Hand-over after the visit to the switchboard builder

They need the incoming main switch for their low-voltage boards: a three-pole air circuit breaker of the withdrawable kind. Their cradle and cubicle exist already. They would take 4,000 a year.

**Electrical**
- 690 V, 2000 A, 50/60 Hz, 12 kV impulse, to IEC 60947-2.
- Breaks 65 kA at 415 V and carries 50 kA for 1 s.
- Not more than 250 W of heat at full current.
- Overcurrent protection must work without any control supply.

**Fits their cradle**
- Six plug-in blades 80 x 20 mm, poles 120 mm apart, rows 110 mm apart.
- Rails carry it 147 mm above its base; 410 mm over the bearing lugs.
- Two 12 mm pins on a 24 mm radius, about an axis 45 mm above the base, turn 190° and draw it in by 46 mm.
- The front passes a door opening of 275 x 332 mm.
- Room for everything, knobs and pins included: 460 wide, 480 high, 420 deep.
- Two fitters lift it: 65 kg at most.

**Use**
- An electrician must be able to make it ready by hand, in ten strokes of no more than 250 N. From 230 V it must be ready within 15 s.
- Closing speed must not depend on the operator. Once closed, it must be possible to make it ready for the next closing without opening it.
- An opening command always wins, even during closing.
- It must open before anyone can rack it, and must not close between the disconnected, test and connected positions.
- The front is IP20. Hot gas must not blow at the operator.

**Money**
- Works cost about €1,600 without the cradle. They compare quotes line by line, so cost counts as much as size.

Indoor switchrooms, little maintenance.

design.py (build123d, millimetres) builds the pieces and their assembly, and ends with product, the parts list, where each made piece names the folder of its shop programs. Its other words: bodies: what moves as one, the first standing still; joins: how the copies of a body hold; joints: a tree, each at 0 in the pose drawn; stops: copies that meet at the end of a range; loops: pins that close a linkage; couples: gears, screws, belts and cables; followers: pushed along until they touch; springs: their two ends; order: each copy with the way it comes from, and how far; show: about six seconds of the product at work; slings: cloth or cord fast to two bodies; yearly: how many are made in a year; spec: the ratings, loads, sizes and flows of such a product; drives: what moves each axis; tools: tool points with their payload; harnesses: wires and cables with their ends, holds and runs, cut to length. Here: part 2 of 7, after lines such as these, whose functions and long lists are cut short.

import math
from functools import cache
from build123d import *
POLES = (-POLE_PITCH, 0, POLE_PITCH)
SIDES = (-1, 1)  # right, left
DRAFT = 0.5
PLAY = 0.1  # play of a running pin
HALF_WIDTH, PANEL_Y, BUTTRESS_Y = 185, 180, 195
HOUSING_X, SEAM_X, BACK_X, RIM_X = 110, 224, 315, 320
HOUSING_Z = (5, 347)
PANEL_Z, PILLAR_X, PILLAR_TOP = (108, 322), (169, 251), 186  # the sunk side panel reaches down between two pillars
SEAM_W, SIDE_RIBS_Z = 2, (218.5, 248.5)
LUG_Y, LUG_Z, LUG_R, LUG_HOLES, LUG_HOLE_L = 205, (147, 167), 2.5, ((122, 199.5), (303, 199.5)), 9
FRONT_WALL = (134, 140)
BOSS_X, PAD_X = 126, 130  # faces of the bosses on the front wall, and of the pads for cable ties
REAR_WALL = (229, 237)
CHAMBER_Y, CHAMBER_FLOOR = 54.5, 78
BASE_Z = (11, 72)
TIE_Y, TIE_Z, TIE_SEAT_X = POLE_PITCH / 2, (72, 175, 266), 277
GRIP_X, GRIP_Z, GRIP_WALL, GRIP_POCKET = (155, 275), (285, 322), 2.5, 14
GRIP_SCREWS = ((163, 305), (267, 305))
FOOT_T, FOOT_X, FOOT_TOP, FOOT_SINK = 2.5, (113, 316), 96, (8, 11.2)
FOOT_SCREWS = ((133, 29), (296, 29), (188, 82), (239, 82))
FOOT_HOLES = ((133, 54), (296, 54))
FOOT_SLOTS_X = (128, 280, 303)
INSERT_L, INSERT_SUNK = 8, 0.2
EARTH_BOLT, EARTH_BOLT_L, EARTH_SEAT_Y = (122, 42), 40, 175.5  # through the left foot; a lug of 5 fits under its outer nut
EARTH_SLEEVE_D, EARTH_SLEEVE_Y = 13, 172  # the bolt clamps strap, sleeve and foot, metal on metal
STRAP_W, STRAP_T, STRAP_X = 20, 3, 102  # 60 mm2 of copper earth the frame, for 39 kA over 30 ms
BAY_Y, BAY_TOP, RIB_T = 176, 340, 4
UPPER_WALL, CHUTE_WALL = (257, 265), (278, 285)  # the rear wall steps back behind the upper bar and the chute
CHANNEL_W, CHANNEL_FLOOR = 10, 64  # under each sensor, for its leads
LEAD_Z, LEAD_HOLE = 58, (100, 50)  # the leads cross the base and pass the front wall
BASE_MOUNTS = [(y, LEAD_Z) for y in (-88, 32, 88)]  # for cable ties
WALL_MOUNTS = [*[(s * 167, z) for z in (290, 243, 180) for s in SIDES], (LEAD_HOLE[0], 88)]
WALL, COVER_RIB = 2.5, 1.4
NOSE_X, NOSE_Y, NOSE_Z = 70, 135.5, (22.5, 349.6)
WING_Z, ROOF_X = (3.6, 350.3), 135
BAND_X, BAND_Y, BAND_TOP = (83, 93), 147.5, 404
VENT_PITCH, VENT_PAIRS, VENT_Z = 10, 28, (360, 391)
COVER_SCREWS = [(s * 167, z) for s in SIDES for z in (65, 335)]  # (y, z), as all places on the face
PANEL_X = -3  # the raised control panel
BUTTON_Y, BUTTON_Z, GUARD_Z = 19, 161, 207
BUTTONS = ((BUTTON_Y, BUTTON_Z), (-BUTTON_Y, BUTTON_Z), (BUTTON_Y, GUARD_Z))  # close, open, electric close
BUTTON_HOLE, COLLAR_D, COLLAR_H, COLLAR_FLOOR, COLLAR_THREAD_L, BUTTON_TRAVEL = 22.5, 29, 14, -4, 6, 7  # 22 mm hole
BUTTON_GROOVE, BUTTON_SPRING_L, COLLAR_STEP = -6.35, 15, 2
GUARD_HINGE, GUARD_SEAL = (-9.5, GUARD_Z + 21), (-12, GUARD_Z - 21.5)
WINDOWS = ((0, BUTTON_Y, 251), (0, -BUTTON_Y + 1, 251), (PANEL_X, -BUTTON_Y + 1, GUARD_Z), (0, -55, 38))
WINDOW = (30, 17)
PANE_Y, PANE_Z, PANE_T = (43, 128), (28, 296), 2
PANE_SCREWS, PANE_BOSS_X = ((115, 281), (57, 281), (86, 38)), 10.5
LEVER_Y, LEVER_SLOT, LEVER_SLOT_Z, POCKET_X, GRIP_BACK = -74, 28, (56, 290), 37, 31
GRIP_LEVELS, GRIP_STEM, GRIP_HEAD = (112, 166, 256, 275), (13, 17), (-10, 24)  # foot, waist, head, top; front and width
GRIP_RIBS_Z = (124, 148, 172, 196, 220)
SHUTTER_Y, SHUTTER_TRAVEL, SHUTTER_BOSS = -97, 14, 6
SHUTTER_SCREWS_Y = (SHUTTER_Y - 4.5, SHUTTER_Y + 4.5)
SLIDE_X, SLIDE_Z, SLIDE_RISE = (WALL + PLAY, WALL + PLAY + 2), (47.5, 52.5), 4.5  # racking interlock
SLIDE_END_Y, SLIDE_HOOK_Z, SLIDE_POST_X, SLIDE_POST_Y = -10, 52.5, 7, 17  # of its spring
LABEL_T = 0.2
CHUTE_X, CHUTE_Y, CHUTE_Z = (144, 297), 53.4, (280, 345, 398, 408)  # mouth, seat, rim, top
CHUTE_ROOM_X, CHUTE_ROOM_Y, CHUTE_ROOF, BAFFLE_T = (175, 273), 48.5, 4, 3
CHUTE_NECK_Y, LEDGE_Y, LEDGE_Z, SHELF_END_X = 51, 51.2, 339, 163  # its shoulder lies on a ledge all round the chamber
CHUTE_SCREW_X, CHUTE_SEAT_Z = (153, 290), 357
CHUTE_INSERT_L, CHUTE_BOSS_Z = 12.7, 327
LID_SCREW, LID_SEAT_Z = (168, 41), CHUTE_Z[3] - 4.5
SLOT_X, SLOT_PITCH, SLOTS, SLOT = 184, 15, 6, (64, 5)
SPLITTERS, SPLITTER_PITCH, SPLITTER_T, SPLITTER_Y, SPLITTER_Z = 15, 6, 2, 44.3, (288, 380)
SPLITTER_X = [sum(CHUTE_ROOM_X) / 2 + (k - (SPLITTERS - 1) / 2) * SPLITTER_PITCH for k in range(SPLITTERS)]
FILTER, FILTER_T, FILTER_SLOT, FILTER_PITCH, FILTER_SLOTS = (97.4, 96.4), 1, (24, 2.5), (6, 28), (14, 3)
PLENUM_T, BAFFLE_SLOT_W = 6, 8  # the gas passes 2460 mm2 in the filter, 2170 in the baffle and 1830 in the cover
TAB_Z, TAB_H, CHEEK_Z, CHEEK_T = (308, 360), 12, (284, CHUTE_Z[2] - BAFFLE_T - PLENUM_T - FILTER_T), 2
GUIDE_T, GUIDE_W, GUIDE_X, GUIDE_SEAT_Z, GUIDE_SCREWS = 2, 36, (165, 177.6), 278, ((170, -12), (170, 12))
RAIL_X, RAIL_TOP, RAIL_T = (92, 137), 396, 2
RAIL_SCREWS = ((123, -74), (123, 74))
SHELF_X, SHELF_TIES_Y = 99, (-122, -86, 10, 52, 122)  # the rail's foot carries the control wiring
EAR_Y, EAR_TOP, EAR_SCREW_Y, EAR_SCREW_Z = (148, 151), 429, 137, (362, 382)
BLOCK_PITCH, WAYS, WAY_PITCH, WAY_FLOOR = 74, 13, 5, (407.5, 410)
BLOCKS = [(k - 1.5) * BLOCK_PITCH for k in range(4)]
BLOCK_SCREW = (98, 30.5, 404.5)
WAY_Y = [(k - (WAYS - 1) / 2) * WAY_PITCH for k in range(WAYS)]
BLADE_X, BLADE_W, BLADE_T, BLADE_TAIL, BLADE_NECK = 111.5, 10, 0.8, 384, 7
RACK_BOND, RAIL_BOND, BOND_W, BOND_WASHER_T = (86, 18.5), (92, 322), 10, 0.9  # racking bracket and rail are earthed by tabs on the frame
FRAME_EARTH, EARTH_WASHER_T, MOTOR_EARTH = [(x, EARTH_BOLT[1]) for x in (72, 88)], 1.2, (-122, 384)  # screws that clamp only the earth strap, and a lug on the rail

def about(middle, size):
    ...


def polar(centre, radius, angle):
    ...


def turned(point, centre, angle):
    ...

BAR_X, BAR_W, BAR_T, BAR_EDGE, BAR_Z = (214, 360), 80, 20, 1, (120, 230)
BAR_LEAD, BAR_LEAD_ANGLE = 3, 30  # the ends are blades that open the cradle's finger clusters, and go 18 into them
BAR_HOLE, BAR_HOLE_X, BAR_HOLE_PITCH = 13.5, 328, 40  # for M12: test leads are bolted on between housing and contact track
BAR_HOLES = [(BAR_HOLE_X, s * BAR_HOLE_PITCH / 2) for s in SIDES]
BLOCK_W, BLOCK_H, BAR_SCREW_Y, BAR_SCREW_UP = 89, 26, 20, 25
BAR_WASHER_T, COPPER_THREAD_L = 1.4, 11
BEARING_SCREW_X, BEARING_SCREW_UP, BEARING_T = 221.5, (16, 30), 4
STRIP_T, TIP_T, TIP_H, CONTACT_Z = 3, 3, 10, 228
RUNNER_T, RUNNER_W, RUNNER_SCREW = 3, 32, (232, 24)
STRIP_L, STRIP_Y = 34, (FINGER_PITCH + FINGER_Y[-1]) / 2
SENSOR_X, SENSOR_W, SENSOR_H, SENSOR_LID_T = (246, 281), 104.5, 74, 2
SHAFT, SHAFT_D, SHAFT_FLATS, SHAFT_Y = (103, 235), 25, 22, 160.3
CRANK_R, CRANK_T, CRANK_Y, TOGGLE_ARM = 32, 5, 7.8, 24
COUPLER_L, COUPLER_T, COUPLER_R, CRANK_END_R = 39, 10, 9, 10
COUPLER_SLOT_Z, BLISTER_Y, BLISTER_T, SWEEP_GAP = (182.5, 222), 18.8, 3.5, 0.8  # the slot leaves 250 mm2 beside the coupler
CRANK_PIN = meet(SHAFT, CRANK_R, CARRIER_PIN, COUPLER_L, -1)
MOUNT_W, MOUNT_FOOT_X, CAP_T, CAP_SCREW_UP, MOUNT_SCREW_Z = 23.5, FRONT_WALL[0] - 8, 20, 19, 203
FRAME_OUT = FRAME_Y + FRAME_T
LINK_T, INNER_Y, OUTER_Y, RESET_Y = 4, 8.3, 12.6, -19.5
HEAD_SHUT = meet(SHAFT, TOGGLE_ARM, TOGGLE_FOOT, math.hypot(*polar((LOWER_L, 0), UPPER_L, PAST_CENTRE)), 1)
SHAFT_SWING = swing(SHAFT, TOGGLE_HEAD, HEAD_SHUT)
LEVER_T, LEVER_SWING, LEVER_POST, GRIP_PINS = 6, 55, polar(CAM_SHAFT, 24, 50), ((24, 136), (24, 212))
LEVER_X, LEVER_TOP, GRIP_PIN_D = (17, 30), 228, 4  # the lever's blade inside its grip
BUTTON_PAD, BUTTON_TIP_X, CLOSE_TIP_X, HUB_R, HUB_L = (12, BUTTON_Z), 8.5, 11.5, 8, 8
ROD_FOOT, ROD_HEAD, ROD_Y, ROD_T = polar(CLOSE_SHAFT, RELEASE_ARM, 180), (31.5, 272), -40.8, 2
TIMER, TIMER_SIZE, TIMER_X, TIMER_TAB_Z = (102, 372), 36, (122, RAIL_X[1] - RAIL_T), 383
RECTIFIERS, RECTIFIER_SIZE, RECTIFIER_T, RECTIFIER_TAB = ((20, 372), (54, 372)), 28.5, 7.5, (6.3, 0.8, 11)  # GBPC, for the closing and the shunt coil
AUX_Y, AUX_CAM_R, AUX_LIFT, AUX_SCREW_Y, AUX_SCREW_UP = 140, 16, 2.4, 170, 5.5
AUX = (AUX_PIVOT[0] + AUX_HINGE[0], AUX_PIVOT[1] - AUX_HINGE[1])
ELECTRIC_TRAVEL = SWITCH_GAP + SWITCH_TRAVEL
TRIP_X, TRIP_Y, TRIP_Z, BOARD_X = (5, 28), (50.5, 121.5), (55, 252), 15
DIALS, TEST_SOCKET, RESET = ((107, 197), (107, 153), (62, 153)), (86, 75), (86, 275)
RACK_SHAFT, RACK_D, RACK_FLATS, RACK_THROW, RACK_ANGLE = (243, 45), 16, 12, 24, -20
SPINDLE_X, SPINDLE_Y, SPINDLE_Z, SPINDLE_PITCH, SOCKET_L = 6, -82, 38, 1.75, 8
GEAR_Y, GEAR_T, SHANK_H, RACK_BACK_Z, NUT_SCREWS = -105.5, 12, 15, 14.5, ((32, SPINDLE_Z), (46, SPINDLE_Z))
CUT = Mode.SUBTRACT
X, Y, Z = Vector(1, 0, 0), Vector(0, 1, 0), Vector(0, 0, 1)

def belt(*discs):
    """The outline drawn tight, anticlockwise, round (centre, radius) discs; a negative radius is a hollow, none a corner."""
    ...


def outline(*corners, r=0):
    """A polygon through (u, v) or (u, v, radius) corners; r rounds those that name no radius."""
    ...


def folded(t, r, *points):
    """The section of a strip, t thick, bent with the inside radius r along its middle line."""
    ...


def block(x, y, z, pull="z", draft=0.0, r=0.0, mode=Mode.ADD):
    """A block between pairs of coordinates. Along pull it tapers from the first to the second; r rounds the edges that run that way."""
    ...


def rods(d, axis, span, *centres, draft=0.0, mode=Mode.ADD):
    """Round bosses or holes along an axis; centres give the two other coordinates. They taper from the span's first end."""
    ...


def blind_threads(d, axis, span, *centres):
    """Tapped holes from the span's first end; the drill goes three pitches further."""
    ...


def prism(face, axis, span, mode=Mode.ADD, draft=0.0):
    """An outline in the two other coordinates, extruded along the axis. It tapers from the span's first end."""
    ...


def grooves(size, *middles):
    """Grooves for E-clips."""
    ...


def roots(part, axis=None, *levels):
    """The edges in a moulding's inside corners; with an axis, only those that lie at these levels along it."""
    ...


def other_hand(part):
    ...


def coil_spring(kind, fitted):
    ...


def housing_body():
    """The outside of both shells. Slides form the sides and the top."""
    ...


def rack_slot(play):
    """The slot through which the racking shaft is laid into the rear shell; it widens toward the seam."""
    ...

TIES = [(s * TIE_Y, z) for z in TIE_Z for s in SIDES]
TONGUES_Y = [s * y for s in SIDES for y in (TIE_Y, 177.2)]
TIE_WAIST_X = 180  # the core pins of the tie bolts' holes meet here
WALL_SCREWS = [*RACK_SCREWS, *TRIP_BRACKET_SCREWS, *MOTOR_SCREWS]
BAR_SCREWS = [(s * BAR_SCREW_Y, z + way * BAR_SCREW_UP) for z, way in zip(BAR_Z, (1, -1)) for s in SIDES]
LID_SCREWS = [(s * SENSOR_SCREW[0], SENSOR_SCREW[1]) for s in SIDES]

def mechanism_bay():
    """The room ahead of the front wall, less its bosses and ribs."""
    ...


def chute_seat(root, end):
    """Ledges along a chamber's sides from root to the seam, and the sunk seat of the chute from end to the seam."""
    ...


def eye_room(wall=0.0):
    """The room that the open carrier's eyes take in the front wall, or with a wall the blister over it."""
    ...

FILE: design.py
def coupler_way():
    """Blind hollows for the cranks and the toggle's head, and the slot for the coupler: the only opening from a chamber to the mechanism."""
    pin, r = turned(CRANK_PIN, SHAFT, SHAFT_SWING), CRANK_END_R + SWEEP_GAP
    with BuildPart() as way:
        for half, discs in (
            (CRANK_Y + CRANK_T / 2, ((CRANK_PIN, r), (SHAFT, CRANK_R + r), (pin, r), (HEAD_SHUT, r - 1))),
            (OUTER_Y + LINK_T / 2, ((SHAFT, r - 1), (HEAD_SHUT, r - 2))),
        ):
            with BuildPart():
                prism(belt(*discs), "y", (-CHAMBER_Y, CHAMBER_Y))
                block((FRONT_WALL[1], HOUSING_X), about(0, 2 * (half + SWEEP_GAP)), HOUSING_Z, "x", -1, mode=Mode.INTERSECT)
        block((FRONT_WALL[1], HOUSING_X), about(0, COUPLER_T + 1.2), COUPLER_SLOT_Z, "x", -DRAFT, 1)
    return way.part


def make_front_shell():
    blister, hollows = eye_room(BLISTER_T), (eye_room(), coupler_way())
    with BuildPart() as shell:
        add(housing_body())
        split(bisect_by=Plane.YZ.offset(SEAM_X), keep=Keep.BOTTOM)
        for s in SIDES:  # a rebate marks the seam
            block((SEAM_X, SEAM_X - SEAM_W), about(s * PANEL_Y, 2), (PANEL_Z[0] + 1, GRIP_Z[0] - 1), "x", 2, mode=CUT)
            block(about(SEAM_X, 2 * SEAM_W), (s * HALF_WIDTH, s * (HALF_WIDTH - 1)), (330, HOUSING_Z[1] + 1), "y", 2, mode=CUT)
        add(mechanism_bay(), mode=CUT)
        with Locations(*[(0, y, 0) for y in POLES]):  # pole chambers
            block((SEAM_X, FRONT_WALL[1]), (-CHAMBER_Y, CHAMBER_Y), (CHAMBER_FLOOR, 360), "x", DRAFT, 3, CUT)
            block((SEAM_X, FRONT_WALL[1]), (-CHAMBER_Y, CHAMBER_Y), BASE_Z, "x", DRAFT, 3, CUT)
            add(blister)
            for hollow in hollows:
                add(hollow, mode=CUT)
            block((FRONT_WALL[1], SEAM_X - 4), about(0, RIB_T + 1), (BASE_Z[0] - 2, 22), "x", DRAFT)  # rib of the base
            prism(outline((138, 333), (SHELF_END_X, 333.5), (SHELF_END_X, HOUSING_Z[1]), (138, HOUSING_Z[1])), "y", about(0, 112))  # the chute's front shelf
            block((FRONT_WALL[1], CHUTE_SCREW_X[0] + 8), about(0, 16), (CHUTE_BOSS_Z, BAY_TOP), "x", 1, 4)  # boss of the chute's screw
            chute_seat(SHELF_END_X, CHUTE_X[0] - 0.8)
            rods(8, "z", (CHUTE_Z[1], CHUTE_Z[1] - CHUTE_INSERT_L - 1), (CHUTE_SCREW_X[0], 0), mode=CUT)
        rods(18, "x", (FRONT_WALL[1], SEAM_X), *TIES, draft=DRAFT)
        rods(13, "x", (SEAM_X, SEAM_X + 4), *TIES, draft=1)  # spigots and tongues lengthen the creepage over the seam
        for y in TONGUES_Y:
            block((SEAM_X, SEAM_X + 4), about(y, 2), (TIE_Z[0], 343), "x", 1)
        for s in SIDES:  # these close the bearings of the racking shaft
            block((SEAM_X, RACK_SHAFT[0] - 4.5), (s * 175, s * HALF_WIDTH), about(RACK_SHAFT[1], RACK_D + 0.6), "x", 1)
        rods(RACK_D + 0.3, "y", (-HALF_WIDTH, HALF_WIDTH), RACK_SHAFT, mode=CUT)
        for end in (FRONT_WALL[0], SEAM_X + 4):
            rods(9, "x", (TIE_WAIST_X, end), *TIES, draft=-DRAFT, mode=CUT)
        block((SEAM_X, 204), (-70, 70), (LEAD_Z - 12, LEAD_Z + 4), "x", 1, 3, CUT)  # way of the sensor leads across the base
        rods(18, "x", FRONT_WALL[::-1], LEAD_HOLE, draft=3, mode=CUT)
        block(FRONT_WALL[::-1], about(GEAR_Y, GEAR_T + 1), about(SPINDLE_Z, SHANK_H + 3), "x", 1, 1, CUT)  # it guides the rack
        rods(8, "x", (HOUSING_X, HOUSING_X + INSERT_L + 1), *COVER_SCREWS, mode=CUT)
        rods(6.5, "x", (HOUSING_X, FRONT_WALL[0] - 1), *COVER_SCREWS, draft=1, mode=CUT)
        rods(8, "x", (BOSS_X, BOSS_X + INSERT_L + 1), *WALL_SCREWS, mode=CUT)
        rods(8, "x", (FRONT_WALL[0], FRONT_WALL[0] + INSERT_L + 1), *[(s * TIE_Y, MOUNT_SCREW_Z) for s in SIDES], mode=CUT)
        rods(2.9, "x", (BOSS_X, BOSS_X + 10), *[(s * AUX_SCREW_Y, AUX[1] + k * AUX_SCREW_UP) for s in SIDES for k in SIDES], draft=DRAFT, mode=CUT)
        rods(2.4, "x", (PAD_X, FRONT_WALL[0] + 4), *WALL_MOUNTS, draft=DRAFT, mode=CUT)
        for x, y in RAIL_SCREWS:
            block((FRONT_WALL[0], x - 5), about(y, 10), (BAY_TOP - 4, BAY_TOP + 4), "x", 1, 2)
        rods(3.4, "z", (HOUSING_Z[1], BAY_TOP - 4), *RAIL_SCREWS, draft=DRAFT, mode=CUT)
        rods(EARTH_SLEEVE_D + 0.6, "y", (HALF_WIDTH, EARTH_SEAT_Y), EARTH_BOLT, draft=1, mode=CUT)
    return shell.part


def pole_room(x, section):
    """A room of the rear shell: its section, between side walls that taper from the first x to the second."""
    block(x, (-CHAMBER_Y, CHAMBER_Y), (0, 400), "x", DRAFT)
    prism(section, "y", (-TIE_Y, TIE_Y), Mode.INTERSECT)


def inner_rooms(pole):
    """One pole's chamber and the base under it, as they open toward the seam."""
    ledge, end, ties = BAR_Z[1] - BAR_T / 2, BACK_X - 6, [(y - pole, z) for y, z in TIES]
    with BuildPart() as rooms:
        pole_room((SEAM_X, 280), outline(
            (SEAM_X, CHAMBER_FLOOR), (REAR_WALL[0], CHAMBER_FLOOR + 0.1), (REAR_WALL[0], ledge - 0.8), (UPPER_WALL[0], ledge - 0.5),
            (UPPER_WALL[0], 248, 5), (CHUTE_WALL[0], 272, 5), (CHUTE_WALL[0], 360), (SEAM_X, 360),
        ))
        block((SEAM_X, end), (-CHAMBER_Y, CHAMBER_Y), BASE_Z, "x", DRAFT, 3)
        rods(16.5, "x", (SEAM_X, TIE_SEAT_X), *ties, draft=-DRAFT, mode=CUT)
        rods(24, "x", (end, TIE_SEAT_X - 7), *ties, draft=DRAFT, mode=CUT)
        block((end, REAR_WALL[1]), about(0, CHANNEL_W + 7), (CHANNEL_FLOOR - 4, CHAMBER_FLOOR - 1), "x", DRAFT, 4, CUT)
        block((end, RACK_SHAFT[0] + 12), about(0, RIB_T + 1), (BASE_Z[0] - 2, CHANNEL_FLOOR), "x", DRAFT, mode=CUT)  # web under the channel
        for z, wall in zip(BAR_Z, (REAR_WALL, UPPER_WALL)):
            block(wall, about(0, BAR_W + 0.7), about(z, BAR_T + 0.7), "x", 1, 1)
    return Pos(0, pole) * rooms.part


REAR_FACE = (  # the back of the rear wall, from the floor up
    (REAR_WALL[1], CHAMBER_FLOOR), (REAR_WALL[1], 213.6), (UPPER_WALL[1], 213.9), (UPPER_WALL[1], 245), (CHUTE_WALL[1], 268), (CHUTE_WALL[1], BAY_TOP - 1),
)


def terminal_bay(pole):
    """The room behind one pole, less its bosses and ribs."""
    wall, ties = REAR_WALL[1], [(y - pole, z) for y, z in TIES]
    with BuildPart() as bay:
        pole_room((RIM_X, 230), outline((RIM_X, CHAMBER_FLOOR - 0.8), *REAR_FACE, (RIM_X, BAY_TOP - 0.6)))
        block((BACK_X, wall), about(0, CHANNEL_W + 1), (CHANNEL_FLOOR - 0.7, CHAMBER_FLOOR + 6), "x", DRAFT, 3)
        rods(24.5, "x", (wall, BACK_X), *ties, draft=DRAFT, mode=CUT)
        block((wall, BACK_X - 3), (-TIE_Y, TIE_Y), about(TIE_Z[1], RIB_T + 1.5), "x", DRAFT, mode=CUT)  # barrier between the terminals
        for y in (-27, 27):
            block((UPPER_WALL[1], BACK_X - 3), about(y, RIB_T + 1), (280, HOUSING_Z[1]), "x", 1, mode=CUT)
        block((UPPER_WALL[1], BACK_X - 3), (-TIE_Y, TIE_Y), about(304, RIB_T + 1), "x", 1, mode=CUT)
        block((CHUTE_WALL[1], CHUTE_SCREW_X[1] + 8), about(0, 16), (CHUTE_BOSS_Z, HOUSING_Z[1]), "x", 1, 4, CUT)  # boss of the chute's screw
        rods(9, "x", (wall, SENSOR_X[1]), *LID_SCREWS, draft=1, mode=CUT)
        rods(8, "x", (wall, SENSOR_X[0]), *[(s * 38, BAR_Z[0] + k * 24) for s in SIDES for k in SIDES], draft=2, mode=CUT)  # the sensor's seats
        rods(2.9, "x", (SENSOR_X[1], SENSOR_X[1] - 12), *LID_SCREWS, draft=DRAFT)
        rods(16.4, "x", (wall, wall - BAR_WASHER_T), *BAR_SCREWS)
        rods(9.3, "x", REAR_WALL[::-1], *BAR_SCREWS, draft=1)
    return Pos(0, pole) * bay.part


def make_rear_shell():
    rooms = [[room(y) for y in POLES] for room in (inner_rooms, terminal_bay)]
    with BuildPart() as shell:
        add(housing_body())
        split(bisect_by=Plane.YZ.offset(SEAM_X), keep=Keep.TOP)
        for side in rooms:
            add(side, mode=CUT)
        with Locations(*[(0, y, 0) for y in POLES]):
            chute_seat(CHUTE_WALL[0], CHUTE_X[1] + 0.8)
            rods(8, "z", (CHUTE_Z[1], CHUTE_Z[1] - CHUTE_INSERT_L - 1), (CHUTE_SCREW_X[1], 0), mode=CUT)
        for y, z in BASE_MOUNTS:
            block((BACK_X - 6, SEAM_X), about(y, 8.5), (z - 4.2, CHAMBER_FLOOR - 1.5), "x", DRAFT, 3.5)
        block((BACK_X - 6, SEAM_X), about(GEAR_Y, RIB_T), (BASE_Z[0] - 2, RACK_BACK_Z - 2 * PLAY))  # the rack slides on it
        rods(2.4, "x", (SEAM_X, SEAM_X + 8), *BASE_MOUNTS, draft=DRAFT, mode=CUT)
        rods(17.5, "x", (BACK_X, TIE_SEAT_X), *TIES, draft=DRAFT, mode=CUT)
        rods(9, "x", (TIE_SEAT_X, SEAM_X), *TIES, draft=-DRAFT, mode=CUT)
        rods(13.3, "x", (SEAM_X, SEAM_X + 4.3), *TIES, draft=1, mode=CUT)
        for y in TONGUES_Y:
            block((SEAM_X, SEAM_X + 4.3), about(y, 2.4), (TIE_Z[0] - 0.3, 343.3), "x", 1, mode=CUT)
        prism(rack_slot(0.15), "y", (-HALF_WIDTH, HALF_WIDTH), CUT)
    return shell.part


def foot_plate(*earth):
    middle, face = HALF_WIDTH + FOOT_T / 2, HALF_WIDTH + FOOT_T
    with BuildPart() as foot:
        prism(folded(FOOT_T, FOOT_T, (middle, 100), (middle, FOOT_T / 2), (LUG_Y, FOOT_T / 2)), "x", FOOT_X)
        prism(outline((FOOT_X[0], 0), (FOOT_X[1], 0), (FOOT_X[1], 82, 2), (255, 82, 6), (237, FOOT_TOP, 10), (145, FOOT_TOP, 14), (119, 64, 2), (FOOT_X[0], 64, 2)), "y", (PANEL_Y, LUG_Y), Mode.INTERSECT)
        prism(belt(((194, 50), 14), ((234, 53.5), 4.5)), "y", (HALF_WIDTH, face), CUT)
        rods(28, "y", (HALF_WIDTH, face), RACK_SHAFT, mode=CUT)
        rods(8.5, "y", (HALF_WIDTH, face), *FOOT_HOLES, *earth, mode=CUT)
        with Locations(*[Plane((x, face, z), z_dir=Y) for x, z in FOOT_SCREWS]):
            CounterSinkHole(FOOT_SINK[0] / 2, FOOT_SINK[1] / 2, FOOT_T + 1, 90)
        for x in FOOT_SLOTS_X:  # for M8
            prism(belt(((x, 199), 4.5), ((x, 215), 4.5)), "z", (0, FOOT_T), CUT)
    return foot.part


def make_left_foot():
    return foot_plate(EARTH_BOLT)


def make_right_foot():
    return other_hand(foot_plate())


def make_earth_strap():
    t, inner, outer = STRAP_T, FRAME_OUT + STRAP_T / 2, EARTH_SLEEVE_Y - STRAP_T / 2
    with BuildPart() as strap:
        prism(folded(t, t, (FRAME_EARTH[0][0] - 9, inner), (STRAP_X, inner), (STRAP_X, outer), (EARTH_BOLT[0] + 10, outer)), "z", about(EARTH_BOLT[1], STRAP_W))
        rods(7, "y", about(inner, t), *FRAME_EARTH, mode=CUT)
        rods(9, "y", about(outer, t), EARTH_BOLT, mode=CUT)
    return strap.part


@cache
def make_carrying_grip():
    """About the middle of its seat; the fingers enter from below."""
    half, out = (GRIP_X[1] - GRIP_X[0]) / 2, LUG_Y - HALF_WIDTH
    x, z = (GRIP_SCREWS[1][0] - GRIP_SCREWS[0][0]) / 2, GRIP_SCREWS[0][1]
    inside, roof, pocket, web = (GRIP_WALL, out - GRIP_WALL), GRIP_Z[1] - GRIP_WALL, half - GRIP_POCKET, 0.6 * GRIP_WALL
    with BuildPart() as grip:
        block((-half, half), (-5, out), GRIP_Z, "z", DRAFT, 1.5)
        fillet(grip.edges().group_by(Axis.Z)[-1], 1)
        split(bisect_by=Plane.XZ, keep=Keep.BOTTOM)
        block(about(0, 2 * (pocket - web)), inside, (GRIP_Z[0], roof), "z", DRAFT, 1.2, CUT)
        for s in SIDES:
            block((s * half, s * pocket), (inside[0] - 0.1, inside[1]), (z - 7, roof), "x", DRAFT, 1, CUT)  # the screw's pocket
            block((s * (half - GRIP_WALL), s * pocket), inside, (GRIP_Z[0], z - 7 - web), "z", DRAFT, 1, CUT)
        fillet(roots(grip.part), 0.7)
        for s in SIDES:
            prism(belt(((s * (x - 1), z), 4.2), ((s * (half + 5), z), 4.4)), "y", (out - 4, out), CUT)
            rods(5.5, "y", (0, 3), (s * x, z), mode=CUT)
    return grip.part


# Front cover
def rounded_body(x, y, z, draft, r):
    """One block of the cover, from its open side to its face, with the edges of the face blended."""
    with BuildPart() as body:
        block(x, y, z, "x", draft, r)
        fillet(body.edges().group_by(Axis.X)[0], 1.2)
    return body.part


def make_front_cover():
    slot = [(LEVER_Y + LEVER_SLOT / 2, LEVER_SLOT_Z[0]), (LEVER_Y, LEVER_SLOT_Z[1] - LEVER_SLOT / 2), (LEVER_Y - LEVER_SLOT / 2, LEVER_SLOT_Z[0])]
    with BuildPart() as cover:
        add(rounded_body((ROOF_X, NOSE_X), about(0, 2 * HALF_WIDTH + 0.5), WING_Z, DRAFT, 2.5))
        add(rounded_body((BAND_X[1], NOSE_X), (-BAND_Y, BAND_Y), (330, BAND_TOP), DRAFT, 2))
        add(rounded_body((NOSE_X, 0), (-NOSE_Y, NOSE_Y), NOSE_Z, 1, 3.5))
        block((0, PANEL_X), (-37, 37), (NOSE_Z[0] + 2.5, 228), "x", 3, 1)
        block((ROOF_X, NOSE_X + WALL), about(0, 2 * (HALF_WIDTH - WALL) + 0.5), (WING_Z[0] + WALL, WING_Z[1] - WALL), "x", DRAFT, 1, CUT)
        block((BAND_X[1], NOSE_X + WALL), (WALL - BAND_Y, BAND_Y - WALL), (320, BAND_TOP - WALL), "x", DRAFT, 0, CUT)
        block((NOSE_X + WALL, WALL), (WALL - NOSE_Y, NOSE_Y - WALL), (NOSE_Z[0] + WALL, NOSE_Z[1] - WALL), "x", 1, 2, CUT)
        block((WALL, PANEL_X + WALL), (-34.5, 34.5), (NOSE_Z[0] + 5, 225.5), "x", 3, 1, CUT)
        block((ROOF_X, HOUSING_X), (-200, 200), (0, HOUSING_Z[1] + 0.9), "x", DRAFT, mode=CUT)  # only the roof overlaps the housing
        block((ROOF_X, BAND_X[0]), about(0, 2 * (BAND_Y - WALL) + 1), (340, BAND_TOP + 1), "x", DRAFT, mode=CUT)  # room for the terminals
        block(BAND_X[::-1], (-EAR_Y[1], EAR_Y[1]), (RAIL_TOP + 3.6, BAND_TOP + 1), "x", DRAFT, mode=CUT)
        with BuildSketch(Plane.YZ.offset(NOSE_X)):
            with Locations((0, sum(VENT_Z) / 2)), GridLocations(VENT_PITCH, 0, VENT_PAIRS, 1), GridLocations(4, 0, 2, 1):
                Rectangle(2.2, VENT_Z[1] - VENT_Z[0])
        extrude(amount=WALL, mode=CUT)
        rods(16, "x", (NOSE_X + WALL, HOUSING_X), *COVER_SCREWS, draft=DRAFT)  # screw wells, tied to the sides
        for y, z in COVER_SCREWS:
            block((NOSE_X + WALL, NOSE_X + 15), (y, math.copysign(HALF_WIDTH - 1.5, y)), about(z, COVER_RIB), "x", DRAFT)
        for z in (306, 326):  # ribs behind the face
            block((WALL, 7), about(0, 2 * NOSE_Y - 5), about(z, COVER_RIB), "x", 1)
        for y in (-100, -50, 0, 50, 100):
            block((WALL, 7), about(y, COVER_RIB), (306, NOSE_Z[1] - WALL), "x", 1)
        for z in (80, 130, 180, 230):
            block((WALL, 9), (WALL - NOSE_Y, LEVER_Y), about(z, COVER_RIB), "x", 1)
        block((PANEL_X + WALL, 6.5), (-32, SLIDE_END_Y), (SLIDE_Z[0] - PLAY - COVER_RIB, SLIDE_Z[0] - PLAY), "x", DRAFT)  # the interlock slide runs on it
        rods(6, "x", (PANEL_X + WALL, SLIDE_POST_X), (SLIDE_POST_Y, SLIDE_HOOK_Z), draft=DRAFT)
        rods(2.4, "x", (SLIDE_POST_X, PANEL_X + WALL), (SLIDE_POST_Y, SLIDE_HOOK_Z), draft=DRAFT, mode=CUT)
        rods(13, "x", (NOSE_X, HOUSING_X - WALL), *COVER_SCREWS, draft=DRAFT, mode=CUT)
        rods(6.6, "x", (NOSE_X, HOUSING_X), *COVER_SCREWS, mode=CUT)
        extrude(Plane.YZ.offset(WALL) * belt((slot[0], 2.2), (slot[1], LEVER_SLOT / 2 + 2.2), (slot[2], 2.2)), amount=POCKET_X - WALL, taper=DRAFT)  # the lever's pocket
        extrude(Plane.YZ * belt((slot[0], 0), (slot[1], LEVER_SLOT / 2), (slot[2], 0)), amount=POCKET_X + 1, taper=DRAFT, mode=CUT)
        block((WALL, WALL + PANE_T), (PANE_Y[0] - 2, PANE_Y[1] + 2), (PANE_Z[0] - 3, PANE_Z[1] + 2))  # sunk seat of the pane
        block((0, PANE_T), (PANE_Y[0] - 0.3, PANE_Y[1] + 0.3), (PANE_Z[0] - 0.3, PANE_Z[1] + 0.3), "x", 0, 1.5, CUT)
        block((TRIP_X[0], 0), TRIP_Y, TRIP_Z, "x", 1, 1.5, CUT)
        rods(8.5, "x", (WALL + PANE_T, PANE_BOSS_X), *PANE_SCREWS, draft=1)
        fillet(roots(cover.part, "x", PANEL_X + WALL, 0, WALL, WALL + PANE_T, NOSE_X, NOSE_X + WALL), WALL / 4)
        rods(5, "x", (0, PANE_BOSS_X), *PANE_SCREWS, mode=CUT)
        rods(9, "x", (0, TRIP_X[0]), RESET, mode=CUT)
        with BuildSketch(Plane.YZ.offset(PANEL_X)):
            with Locations(*BUTTONS):
                Circle(BUTTON_HOLE / 2)
            with Locations(*[w[1:] for w in WINDOWS]):
                Rectangle(*WINDOW)
            with Locations((SPINDLE_Y, SPINDLE_Z)):
                Circle(5.5)  # for the racking crank
            with Locations((SHUTTER_Y - SHUTTER_TRAVEL / 2, SPINDLE_Z)):
                SlotOverall(SHUTTER_SCREWS_Y[1] - SHUTTER_SCREWS_Y[0] + SHUTTER_BOSS + SHUTTER_TRAVEL, SHUTTER_BOSS + 0.3)
        extrude(amount=WALL - PANEL_X, mode=CUT)
        with BuildSketch(Plane.YZ.offset(PANEL_X)):  # knock-out for a padlock device
            with Locations((0, 100)):
                RectangleRounded(64, 70, 8)
                RectangleRounded(61.6, 67.6, 6.8, mode=CUT)
        extrude(amount=0.8, mode=CUT)
        with BuildSketch(Plane.YZ):  # knock-outs for a key lock and a counter
            with Locations((-110, 255)):
                Circle(13)
                Circle(12, mode=CUT)
                RectangleRounded(16, 20, 6)
                RectangleRounded(14, 18, 5, mode=CUT)
            with Locations((0, 288), (-31, 288)):
                Rectangle(1.2, 20)
        extrude(amount=0.8, mode=CUT)
    return cover.part


def make_pane():
    with BuildPart() as pane:
        block((0, PANE_T), PANE_Y, PANE_Z, "x", 0, 1.5)
        rods(3.4, "x", (0, PANE_T), *PANE_SCREWS, mode=CUT)
        rods(9, "x", (0, PANE_T), RESET, mode=CUT)
        with BuildSketch(Plane.YZ):  # arched slot over the lower screw, for the seal's wire
            SlotArc(Edge.make_three_point_arc(*[polar(PANE_SCREWS[2], 8, angle) for angle in (35, 90, 145)]), 2.5)
        extrude(amount=PANE_T, mode=CUT)
    return pane.part


@cache
def make_window():
    with BuildPart() as window:
        block((0, -1.2), about(0, WINDOW[0] + 4), about(0, WINDOW[1] + 4), "x", 2, 1)
        block((0, WALL), about(0, WINDOW[0] - 2 * PLAY), about(0, WINDOW[1] - 2 * PLAY), "x", 1)
        chamfer(window.edges().group_by(Axis.X)[-1], 0.3)
        block((WALL, 0.3), about(0, WINDOW[0] - 2.1), about(0, WINDOW[1] - 2.1), "x", 1, 0.6, CUT)
        fillet(roots(window.part, "x", 0.3), 0.3)
    return window.part


def label(wide, high):
    with BuildPart() as film:
        with BuildSketch():
            RectangleRounded(wide, high, 1)
        extrude(amount=LABEL_T)
    return film.part


def make_rating_label():
    return label(254, 40)


def make_racking_label():
    return label(37, 114)


def make_number_label():
    return label(23, 11)


def make_side_label():
    return label(50, 100)


@cache
def make_button_collar():
    """Along z, toward the operator from the panel's face, as the button."""
    with BuildPart() as collar:
        rods(COLLAR_D, "z", (0, COLLAR_H), (0, 0), draft=0.75)
        fillet(collar.edges().sort_by(Axis.Z)[-1], 0.8)
        rods(22, "z", (0, -COLLAR_THREAD_L), (0, 0))  # M22 x 1, for the 22 mm hole
        rods(24.3, "z", (COLLAR_H, COLLAR_STEP), (0, 0), draft=DRAFT, mode=CUT)
        rods(18, "z", (COLLAR_STEP, COLLAR_FLOOR), (0, 0), draft=2, mode=CUT)
        rods(6.3, "z", (COLLAR_FLOOR, -COLLAR_THREAD_L), (0, 0), mode=CUT)
        fillet(roots(collar.part, "z", COLLAR_STEP), 0.3)
        fillet(roots(collar.part, "z", COLLAR_FLOOR), 1)
    return collar.part


def push_button(tip_x, ribbed, travel=BUTTON_TRAVEL):
    """At the end of its travel its skirt stands on the collar's step."""
    tip, skirt, crown = PANEL_X - tip_x, COLLAR_STEP + travel, COLLAR_FLOOR + BUTTON_SPRING_L
    with BuildPart() as button:
        rods(23.6, "z", (skirt, COLLAR_H), (0, 0), draft=1)
        fillet(button.edges().sort_by(Axis.Z)[-1], 0.6)
        rods(19.6, "z", (skirt, crown), (0, 0), draft=3, mode=CUT)
        fillet(roots(button.part), 1)
        rods(6.1, "z", (crown, tip), (0, 0), draft=DRAFT)
        if ribbed:  # the stem is a cross
            with PolarLocations(0, 4):
                block((0.9, 5), (0.9, 5), (tip, crown), "z", DRAFT, 0.7, CUT)
        fillet(roots(button.part, "z", crown), 0.5)
        with Locations((0, 0, COLLAR_H + 39.2)):
            Sphere(40, rotation=(90, 0, 0), mode=CUT)  # dished for the finger
        grooves(4, BUTTON_GROOVE)
    return button.part


def make_button():
    return push_button(BUTTON_TIP_X, True)


def make_electric_button():  # its long skirt stops it 0.6 short of the switch's case
    return push_button(BUTTON_TIP_X, True, ELECTRIC_TRAVEL)


def make_close_button():  # the close pawl slides under its round stem
    return push_button(CLOSE_TIP_X, False)


def make_button_spring():
    return coil_spring("button", BUTTON_SPRING_L)


def make_guard_base():
    face, z = PANEL_X - 3, GUARD_HINGE[1]
    with BuildPart() as base:
        prism(belt(((0, GUARD_Z - 21), 5), ((0, GUARD_Z), 17.5), ((15.5, GUARD_Z + 22.5), 2), ((-15.5, GUARD_Z + 22.5), 2), ((0, GUARD_Z), 17.5)), "x", (PANEL_X, face), draft=1)
        for s in SIDES:
            with BuildPart():
                prism(belt((GUARD_HINGE, 2.8), ((face, z - 3), 0), ((face, z + 3), 0)), "y", about(s * 12, 4))
                block((face, -13), about(s * 12, 3), about(z, 8), "x", 1, mode=Mode.INTERSECT)
        block((face, -16), (-2.3, -0.2), about(GUARD_SEAL[1], 7), "x", 1)  # eye for a seal
        rods(COLLAR_D + 2 * PLAY, "x", (PANEL_X, face), (0, GUARD_Z), draft=0.75, mode=CUT)
        fillet([edge for edge in roots(base.part, "x", face) if edge.length > 5], 0.4)
        rods(2, "y", (-20, 20), GUARD_HINGE, GUARD_SEAL, mode=CUT)
    return base.part


def make_guard_cap():
    x = (PANEL_X - 3, PANEL_X - COLLAR_H - 3)
    with BuildPart() as cap:
        prism(belt((GUARD_HINGE, 2.8), ((-18, GUARD_Z + 11), 0), ((-7, GUARD_Z + 11), 0)), "y", (-11, 11))  # two knuckles
        block(x, (-10.3, 10.3), about(GUARD_Z, 60), "x", 1, mode=Mode.INTERSECT)
        block(x[::-1], (-8, 8), about(GUARD_Z, 60), "x", 1, mode=CUT)
        block((-7, -18), (0, 2), (GUARD_SEAL[1] - 3.5, GUARD_Z - 15), "x", 1)  # eye for a seal
        rods(35, "x", x, (0, GUARD_Z), draft=1)
        fillet(cap.edges().sort_by(Axis.X)[0], 1.5)
        rods(32, "x", (x[0], x[1] + 1.5), (0, GUARD_Z), draft=1, mode=CUT)
        fillet(roots(cap.part, "x", x[1] + 1.5), 0.5)
        rods(2.2, "y", (-20, 20), GUARD_HINGE, GUARD_SEAL, mode=CUT)
    return cap.part


def make_shutter():
    screws = [(y, SPINDLE_Z) for y in SHUTTER_SCREWS_Y]
    with BuildPart() as shutter:
        block((-PLAY, -1.6), (-112, -73.5), about(SPINDLE_Z, 19), "x", 1.5, 1)
        rods(SHUTTER_BOSS, "x", (-PLAY, SLIDE_X[0]), *screws)
        rods(15, "x", (-1.6, -4), (SPINDLE_Y, SPINDLE_Z), draft=3)  # finger ring
        block((-1.6, -4), (-104, -88.5), about(SPINDLE_Z, 4), "x", 3, 1.5)
        rods(11, "x", (-4, -1.3), (SPINDLE_Y, SPINDLE_Z), draft=3, mode=CUT)
        fillet(roots(shutter.part, "x", -1.6, -1.3), 0.4)
        fillet(roots(shutter.part, "x", -PLAY), 0.3)
        rods(1.8, "x", (SLIDE_X[0], -2.6), *screws, draft=DRAFT, mode=CUT)
    return shutter.part


def make_interlock_slide():
    """Screwed behind the shutter. As that opens, its ramp lifts the opening rod: the breaker trips, and can't close while the crank is in."""
    (low, top), (first, second), foot = SLIDE_Z, SHUTTER_SCREWS_Y, ROD_Y + ROD_T / 2
    ramp = [(SLIDE_END_Y, low, 1), (SLIDE_END_Y, top + SLIDE_RISE, 1), (foot + SHUTTER_TRAVEL - 3, top + SLIDE_RISE, 3), (foot, top)]
    with BuildPart() as slide:
        prism(outline((first - 4.5, SPINDLE_Z - 6, 2), (second + 3, SPINDLE_Z - 6, 2), (second + 3, low, 3), *ramp, (first - 4.5, top, 2)), "x", SLIDE_X)
        prism(outline((SLIDE_END_Y, top - 2), *ramp[1:], (foot - 3, top), (foot - 3, top - 2)), "x", (SLIDE_X[1], SLIDE_X[1] + 1))
        rods(2.4, "x", SLIDE_X, *[(y, SPINDLE_Z) for y in SHUTTER_SCREWS_Y], mode=CUT)
        rods(1.6, "x", (SLIDE_X[0], SLIDE_X[1] + 1), (SLIDE_END_Y - 2.5, SLIDE_HOOK_Z), mode=CUT)
    return slide.part


def grip_section(z, wall, back):
    """The corners of the grip's section, which is round toward the operator; from the waist to the head it swells in a wave."""
    _, waist, head, _ = GRIP_LEVELS
    swell = math.sin(math.pi / 2 * max(0, z - waist) / (head - waist)) ** 2
    front, wide = (slim + (full - slim) * swell for slim, full in zip(GRIP_STEM, GRIP_HEAD))
    rim, nose = (wide / 2 - wall + (x - GRIP_BACK) * math.tan(math.radians(1)) for x in (back, front + wall))
    return (back, -rim), (back, rim), (front + wall, nose, nose - 0.7), (front + wall, -nose, nose - 0.7)


def grip_body(wall, back):
    """The lever's grip, or with a wall the room in it: a slim stem that swells into a round head."""
    foot, _, head, top = GRIP_LEVELS
    front, plan, sections = GRIP_HEAD[0] + wall, grip_section(head, wall, back), 16
    with BuildPart() as body:
        prism(outline(*[corner[:2] for corner in plan]), "z", (head, top + 1))
        prism(outline((back, head), (back, top + 0.5 - wall), (front, top - wall, top - head - 0.5 - wall), (front, head)), "y", about(0, LEVER_SLOT), Mode.INTERSECT)
        fillet([e for e in body.edges() if abs(e.center().Y) > 5 and e.center().X < back - 1 and e.center().Z > head + PLAY], plan[-1][2])
        levels = [foot - wall + (head - foot + wall) * k / sections for k in range(sections)]
        loft([*[Pos(0, 0, z) * outline(*grip_section(z, wall, back)) for z in levels], body.faces().sort_by(Axis.Z)[0]])
    return body.part


def make_lever_grip():
    with BuildPart() as room:
        add(grip_body(WALL, GRIP_BACK + 5))
        for z in GRIP_RIBS_Z:
            block((GRIP_HEAD[0], GRIP_BACK), about(0, GRIP_HEAD[1]), about(z, 1.9), "x", DRAFT, mode=CUT)
        block((LEVER_X[0], GRIP_BACK), about(0, LEVER_T), (GRIP_LEVELS[0], LEVER_TOP), "x", -DRAFT)  # the ribs are slotted for the steel core
    with BuildPart() as grip:
        add(grip_body(0, GRIP_BACK))
        add(room.part, mode=CUT)
        rods(GRIP_PIN_D, "y", about(0, GRIP_HEAD[1]), *GRIP_PINS, mode=CUT)
    return grip.part

# Arc chutes
@cache
def make_chute_body():
    mouth, seat, rim, _ = CHUTE_Z
    with BuildPart() as body:
        block(CHUTE_X, (-CHUTE_Y, CHUTE_Y), (rim, seat), "z", DRAFT, 3)
        block((SHELF_END_X + 1, CHUTE_WALL[0] - 1), (-CHUTE_NECK_Y, CHUTE_NECK_Y), (seat, mouth), "z", DRAFT, 3)
        block(CHUTE_ROOM_X, (-CHUTE_ROOM_Y, CHUTE_ROOM_Y), (rim, CHEEK_Z[0]), "z", DRAFT, 0, CUT)
        block((CHUTE_ROOM_X[0] + 1.5, CHUTE_ROOM_X[1] - 1.5), (-44, 44), (CHEEK_Z[0], mouth), "z", 1, 0, CUT)
        block((130, 167), (-7.5, 7.5), (rim, CHUTE_SEAT_Z), "z", DRAFT, 7, CUT)  # well of the front screw
        for s in SIDES:
            block((148, 163), (s * (CHUTE_Y - 1.5), s * (CHUTE_Y + 2)), (seat, seat + 3.5), "z", 2, 1, CUT)  # notch at its foot, to prise it out
            block((148, 161), (s * 12, s * 49), (rim, seat + 5), "z", 1, 2, CUT)
            block((277, 293), (s * 11, s * 49), (rim, seat + 5), "z", 1, 2, CUT)
            block((167.3, 171.5), (s * 12, s * 34), (rim, rim - 20), "z", 1, 1.5, CUT)
            rods(4, "z", (rim, rim - 16), (LID_SCREW[0], s * LID_SCREW[1]), draft=DRAFT, mode=CUT)
        rods(7.5, "z", (seat, rim), *[(x, 0) for x in CHUTE_SCREW_X], draft=DRAFT, mode=CUT)
        block((GUIDE_X[0], GUIDE_X[1] - 1.5 * GUIDE_T), about(0, GUIDE_W), (mouth, GUIDE_SEAT_Z), "z", 2, 2)  # seat of the arc guide
        rods(2.9, "z", (GUIDE_SEAT_Z, GUIDE_SEAT_Z + 8.5), *GUIDE_SCREWS, draft=DRAFT, mode=CUT)
    return body.part


@cache
def make_chute_cover():
    rim, top = CHUTE_Z[2:]
    with BuildPart() as cover:
        block(CHUTE_X, (-CHUTE_Y, CHUTE_Y), (rim, top), "z", 1, 3)
        fillet(cover.edges().group_by(Axis.Z)[-1], 1.5)
        block((179, 269), about(0, SLOT[0] + 4), (rim, top - CHUTE_ROOF), "z", 2, 3, CUT)
        block((130, 167), (-7.7, 7.7), (top, rim), "z", 1, 7, CUT)
        block((281, 310), (-9, 9), (top, LID_SEAT_Z), "z", 1, 8, CUT)  # the rear screw clamps cover and body
        rods(6.6, "z", (top, rim), (CHUTE_SCREW_X[1], 0), mode=CUT)
        for s in SIDES:
            block((158, 177), (s * 32, s * 65), (top, LID_SEAT_Z), "z", 3, 6, CUT)
            block((285, 305), (s * 35, s * 65), (top, top - 3.5), "z", 3, 2, CUT)
            rods(5.3, "z", (top, rim), (LID_SCREW[0], s * LID_SCREW[1]), mode=CUT)
        with BuildSketch(Plane.XY.offset(top)):
            with Locations(*[(SLOT_X + k * SLOT_PITCH, 0) for k in range(SLOTS)]):
                SlotOverall(*SLOT, rotation=90)
        extrude(amount=-CHUTE_ROOF, taper=1, mode=CUT)
    return cover.part


def splitter(root, end, proud):
    """Its tabs stand proud of the chute's walls, and taper there from root to end."""
    (low, high), face = SPLITTER_Z, SPLITTER_Y + CHEEK_T
    half = [(SPLITTER_Y - 1, TAB_H / 2), *dict.fromkeys([(face, TAB_H / 2), (face, root / 2)]), (face + proud, end / 2)]
    with BuildPart() as plate:
        with BuildSketch(Plane.YZ):
            add(outline((-SPLITTER_Y, low), (-34, low), (-4, low + 28), (0, low + 48, 1), (4, low + 28), (34, low), (SPLITTER_Y, low), (SPLITTER_Y, high), (-SPLITTER_Y, high), r=2))
            with Locations(*[(0, z) for z in TAB_Z]), PolarLocations(0, 2):
                add(outline(*[(y, -z) for y, z in half], *half[::-1]))
        extrude(amount=SPLITTER_T / 2, both=True)
    return plate.part


@cache
def make_splitter():  # its tabs are staked over the walls
    return splitter(TAB_H + 2.4, TAB_H + 0.6, 0.95)


@cache
def make_arc_guide():
    """It floats. Its toe lies 3 over the open arcing finger's horn: the arc bridges that gap, and its root runs up the guide to the splitters."""
    (toe, leg), z = GUIDE_X, GUIDE_SEAT_Z - GUIDE_T / 2
    with BuildPart() as guide:
        prism(folded(GUIDE_T, GUIDE_T, (toe, z), (leg, z), (leg, SPLITTER_Z[1])), "y", about(0, GUIDE_W))
        rods(3.8, "z", about(z, GUIDE_T), *GUIDE_SCREWS, mode=CUT)
    return guide.part


@cache
def make_chute_wall():
    with BuildPart() as wall:
        with BuildSketch(Plane.XZ):
            with Locations((sum(CHUTE_ROOM_X) / 2, sum(CHEEK_Z) / 2)):
                RectangleRounded(95.6, CHEEK_Z[1] - CHEEK_Z[0], 1)
            with Locations(*[(x, z) for x in SPLITTER_X for z in TAB_Z]):
                SlotOverall(TAB_H + 1.2, SPLITTER_T + 0.5, rotation=90, mode=CUT)
        extrude(amount=CHEEK_T / 2, both=True)
    return wall.part


@cache
def make_chute_filter():
    with BuildPart() as sheet:
        with BuildSketch():
            RectangleRounded(*FILTER, 2)
            with GridLocations(*FILTER_PITCH, *FILTER_SLOTS):
                SlotOverall(*FILTER_SLOT, rotation=90, mode=CUT)
        extrude(amount=FILTER_T)
    return sheet.part


@cache
def make_chute_spacer():
    """It holds the baffle off the filter: each row of the filter's slots blows into one of its windows."""
    with BuildPart() as spacer:
        with BuildSketch():
            RectangleRounded(*FILTER, 2)
            with GridLocations(0, FILTER_PITCH[1], 1, FILTER_SLOTS[1]):
                RectangleRounded(FILTER_PITCH[0] * FILTER_SLOTS[0], FILTER_SLOT[0], 3, mode=CUT)
        extrude(amount=PLENUM_T)
    return spacer.part


@cache
def make_chute_baffle():  # its slots lie between those of the cover
    with BuildPart() as baffle:
        with BuildSketch():
            RectangleRounded(*FILTER, 2)
            with Locations(*[(SLOT_X - sum(CHUTE_ROOM_X) / 2 + (k + 0.5) * SLOT_PITCH, 0) for k in range(SLOTS - 1)]):
                SlotOverall(SLOT[0], BAFFLE_SLOT_W, rotation=90, mode=CUT)
        extrude(amount=BAFFLE_T)
    return baffle.part


# Control terminals
def make_terminal_rail():
    web, deck, foot, tab = RAIL_X[1] - RAIL_T / 2, RAIL_TOP - RAIL_T / 2, HOUSING_Z[1] + RAIL_T / 2, FRAME_OUT + RAIL_T / 2
    with BuildPart() as rail:
        prism(folded(RAIL_T, RAIL_T, (SHELF_X, foot), (web, foot), (web, deck), (RAIL_X[0], deck)), "y", (-144.6, 144.6))
        with BuildSketch(Plane.XY.offset(RAIL_TOP)):
            with Locations((BLADE_X, 0)):
                RectangleRounded(15, 262, 3)
            with Locations(*RAIL_SCREWS):
                Circle(5)
            with Locations(*[(BLOCK_SCREW[0], y + s * BLOCK_SCREW[1]) for y in BLOCKS for s in SIDES]):
                Circle(0.85)
        extrude(amount=-RAIL_T, mode=CUT)
        rods(4.5, "z", about(foot, RAIL_T), *RAIL_SCREWS, mode=CUT)
        for y in SHELF_TIES_Y:
            block((SHELF_X + 5, SHELF_X + 8), about(y, 7), about(foot, RAIL_T), r=1, mode=CUT)
        rods(4, "x", about(web, RAIL_T), *[(s * EAR_SCREW_Y, z) for s in SIDES for z in EAR_SCREW_Z], TIMER, MOTOR_EARTH, mode=CUT)
        rods(4.5, "x", about(web, RAIL_T), *RECTIFIERS, mode=CUT)
        block((RAIL_BOND[0] - BOND_W / 2, SHELF_X), (56, 68), about(foot, RAIL_T))
        prism(folded(RAIL_T, RAIL_T, (56, foot), (tab, foot), (tab, RAIL_BOND[1] - BOND_W / 2)), "x", about(RAIL_BOND[0], BOND_W))
        rods(5, "y", about(tab, RAIL_T), RAIL_BOND, mode=CUT)
    return rail.part


@cache
def make_left_ear():
    x, seat = (BAND_X[1] + 1, RAIL_X[1]), RAIL_X[1] - RAIL_T
    with BuildPart() as ear:
        block(x, EAR_Y, (WING_Z[1] + 0.3, EAR_TOP), "y", 1, 2.5)
        block((104, 126), (EAR_Y[1], EAR_Y[1] - 0.6), about(414.5, 1.5), "y", 2, mode=CUT)
        for k in range(5):  # ribs that guide the cradle's plugs
            block(about(x[0] + 3.5 + 9 * k, 2), (EAR_Y[0], EAR_Y[0] - 2), (417, EAR_TOP - 1), "y", 2)
        for z in EAR_SCREW_Z:
            prism(belt(((EAR_SCREW_Y, z), 3.5), ((EAR_Y[0], z - 3.7), 0), ((EAR_Y[0], z + 3.7), 0)), "x", (122, seat))
            block((110, 122.3), (EAR_SCREW_Y - 5, EAR_Y[0]), about(z, 12), "y", 1, mode=CUT)
            block((seat, 124.3), (EAR_SCREW_Y + 3.3, EAR_Y[0] - 0.1), about(z, 3.8), "x", DRAFT, 0.5, CUT)
            rods(2.8, "x", (seat, 122), (EAR_SCREW_Y, z), draft=DRAFT, mode=CUT)
    return ear.part


def make_right_ear():
    return other_hand(make_left_ear())


@cache
def make_terminal_block():
    front, half = BAND_X[0] + 0.3, BLOCK_PITCH / 2 - 0.2
    screws = [(BLOCK_SCREW[0], s * BLOCK_SCREW[1]) for s in SIDES]
    with BuildPart() as body:
        prism(outline((front, RAIL_TOP + 4), (93.5, RAIL_TOP + 4), (93.6, RAIL_TOP), (RAIL_X[1], RAIL_TOP), (RAIL_X[1] - 0.3, 412), (126, 412.5), (124, 416), (104.5, 416, 1), (104, 408), (front + 0.1, BAND_TOP + 0.5)), "y", (-half, half))
        block((0, 200), (-half, half), (RAIL_TOP, 417), "z", DRAFT, mode=Mode.INTERSECT)
        for y in (-26.8, -8.9, 8.9, 26.8):
            block((85, 94), about(y, 16.5), (RAIL_TOP, 403.2), "z", 1, mode=CUT)
            block((92, 104.5), about(y, 16.5), (RAIL_TOP, 404.6), "z", 1, mode=CUT)
        rods(7, "z", (405, RAIL_TOP), *screws, draft=1)
        for s in SIDES:
            for x, top in (((106, 123), 413.5), ((124.5, RAIL_X[1] - 2), WAY_FLOOR[1])):
                block(x, about(s * 34.3, 2.7), (RAIL_TOP, top), "z", DRAFT, mode=CUT)
        with Locations(*[(0, y, 0) for y in WAY_Y]):
            block((102, RAIL_X[1] + 1), about(0, 2.8), (416, WAY_FLOOR[1]), "z", 1, mode=CUT)
            block((106, RAIL_X[1] - 2), about(0, 3.6), (RAIL_TOP, WAY_FLOOR[0]), "z", DRAFT, mode=CUT)
            block(about(BLADE_X, BLADE_NECK + 2 * PLAY), about(0, BLADE_T + 0.2), WAY_FLOOR, mode=CUT)
        rods(4.6, "z", (410, BLOCK_SCREW[2]), *screws, draft=1, mode=CUT)
        rods(2.6, "z", (RAIL_TOP, BLOCK_SCREW[2]), *screws, draft=DRAFT, mode=CUT)
    return body.part


def contact_blade(*ears):
    """ears lists the corners of one side between the tail, a tab 4.8 x 0.8, and the neck."""
    seat = WAY_FLOOR[1]
    half = [(2.4, BLADE_TAIL, 0.8), *ears, (BLADE_NECK / 2, seat, 0), (BLADE_W / 2, seat), (BLADE_W / 2, 426, 1.5)]
    with BuildPart() as blade:
        prism(outline(*half, *[(-c[0], *c[1:]) for c in half[::-1]], r=0.5), "y", about(0, BLADE_T))
    return blade.part


@cache
def make_contact_blade():
    """Its ears are staked out under the floor of its way."""
    floor, ear = WAY_FLOOR[0], BLADE_NECK / 2 + 0.7
    return contact_blade((2.4, floor - 3), (ear, floor - 0.8), (ear, floor, 0), (BLADE_NECK / 2, floor, 0))


# Poles: bars lie about z = 0, carrier and fingers stand as their contacts touch
def bar(runner):
    end, face, ramp = BAR_X[1], BAR_T / 2, BAR_LEAD / math.tan(math.radians(BAR_LEAD_ANGLE))
    with BuildPart() as body:
        block(BAR_X, about(0, BAR_W), about(0, BAR_T), "x", r=BAR_EDGE)
        for s in SIDES:
            prism(outline((end - ramp, s * face), (end, s * (face - BAR_LEAD)), (end, s * face)), "y", about(0, BAR_W), CUT)
        with Locations(*BAR_HOLES):
            Hole(BAR_HOLE / 2)
        if runner:
            blind_threads(5, "z", (BAR_T / 2, BAR_T / 2 - COPPER_THREAD_L), *[(RUNNER_SCREW[0], s * RUNNER_SCREW[1]) for s in SIDES])
    return body.part


@cache
def make_upper_bar():
    return bar(True)


@cache
def make_lower_bar():
    return bar(False)


@cache
def make_bar_block():
    """Brazed to a bar's inner end; it takes the screws from the rear wall and those of the carrier's bearings."""
    with BuildPart() as body:
        block((BAR_X[0], REAR_WALL[0]), about(0, BLOCK_W), (BAR_T / 2, BAR_T / 2 + BLOCK_H))
        rods(8, "x", (BAR_X[0], REAR_WALL[0]), *[(s * BAR_SCREW_Y, BAR_SCREW_UP) for s in SIDES], mode=CUT)
        for s in SIDES:
            blind_threads(5, "y", (s * BLOCK_W / 2, s * (BLOCK_W / 2 - COPPER_THREAD_L)), *[(BEARING_SCREW_X, z) for z in BEARING_SCREW_UP])
    return body.part


@cache
def make_contact_strip():
    """One of two on each upper bar; four fingers close on it."""
    with BuildPart() as strip:
        Box(STRIP_T, STRIP_L, 14)
    return strip.part
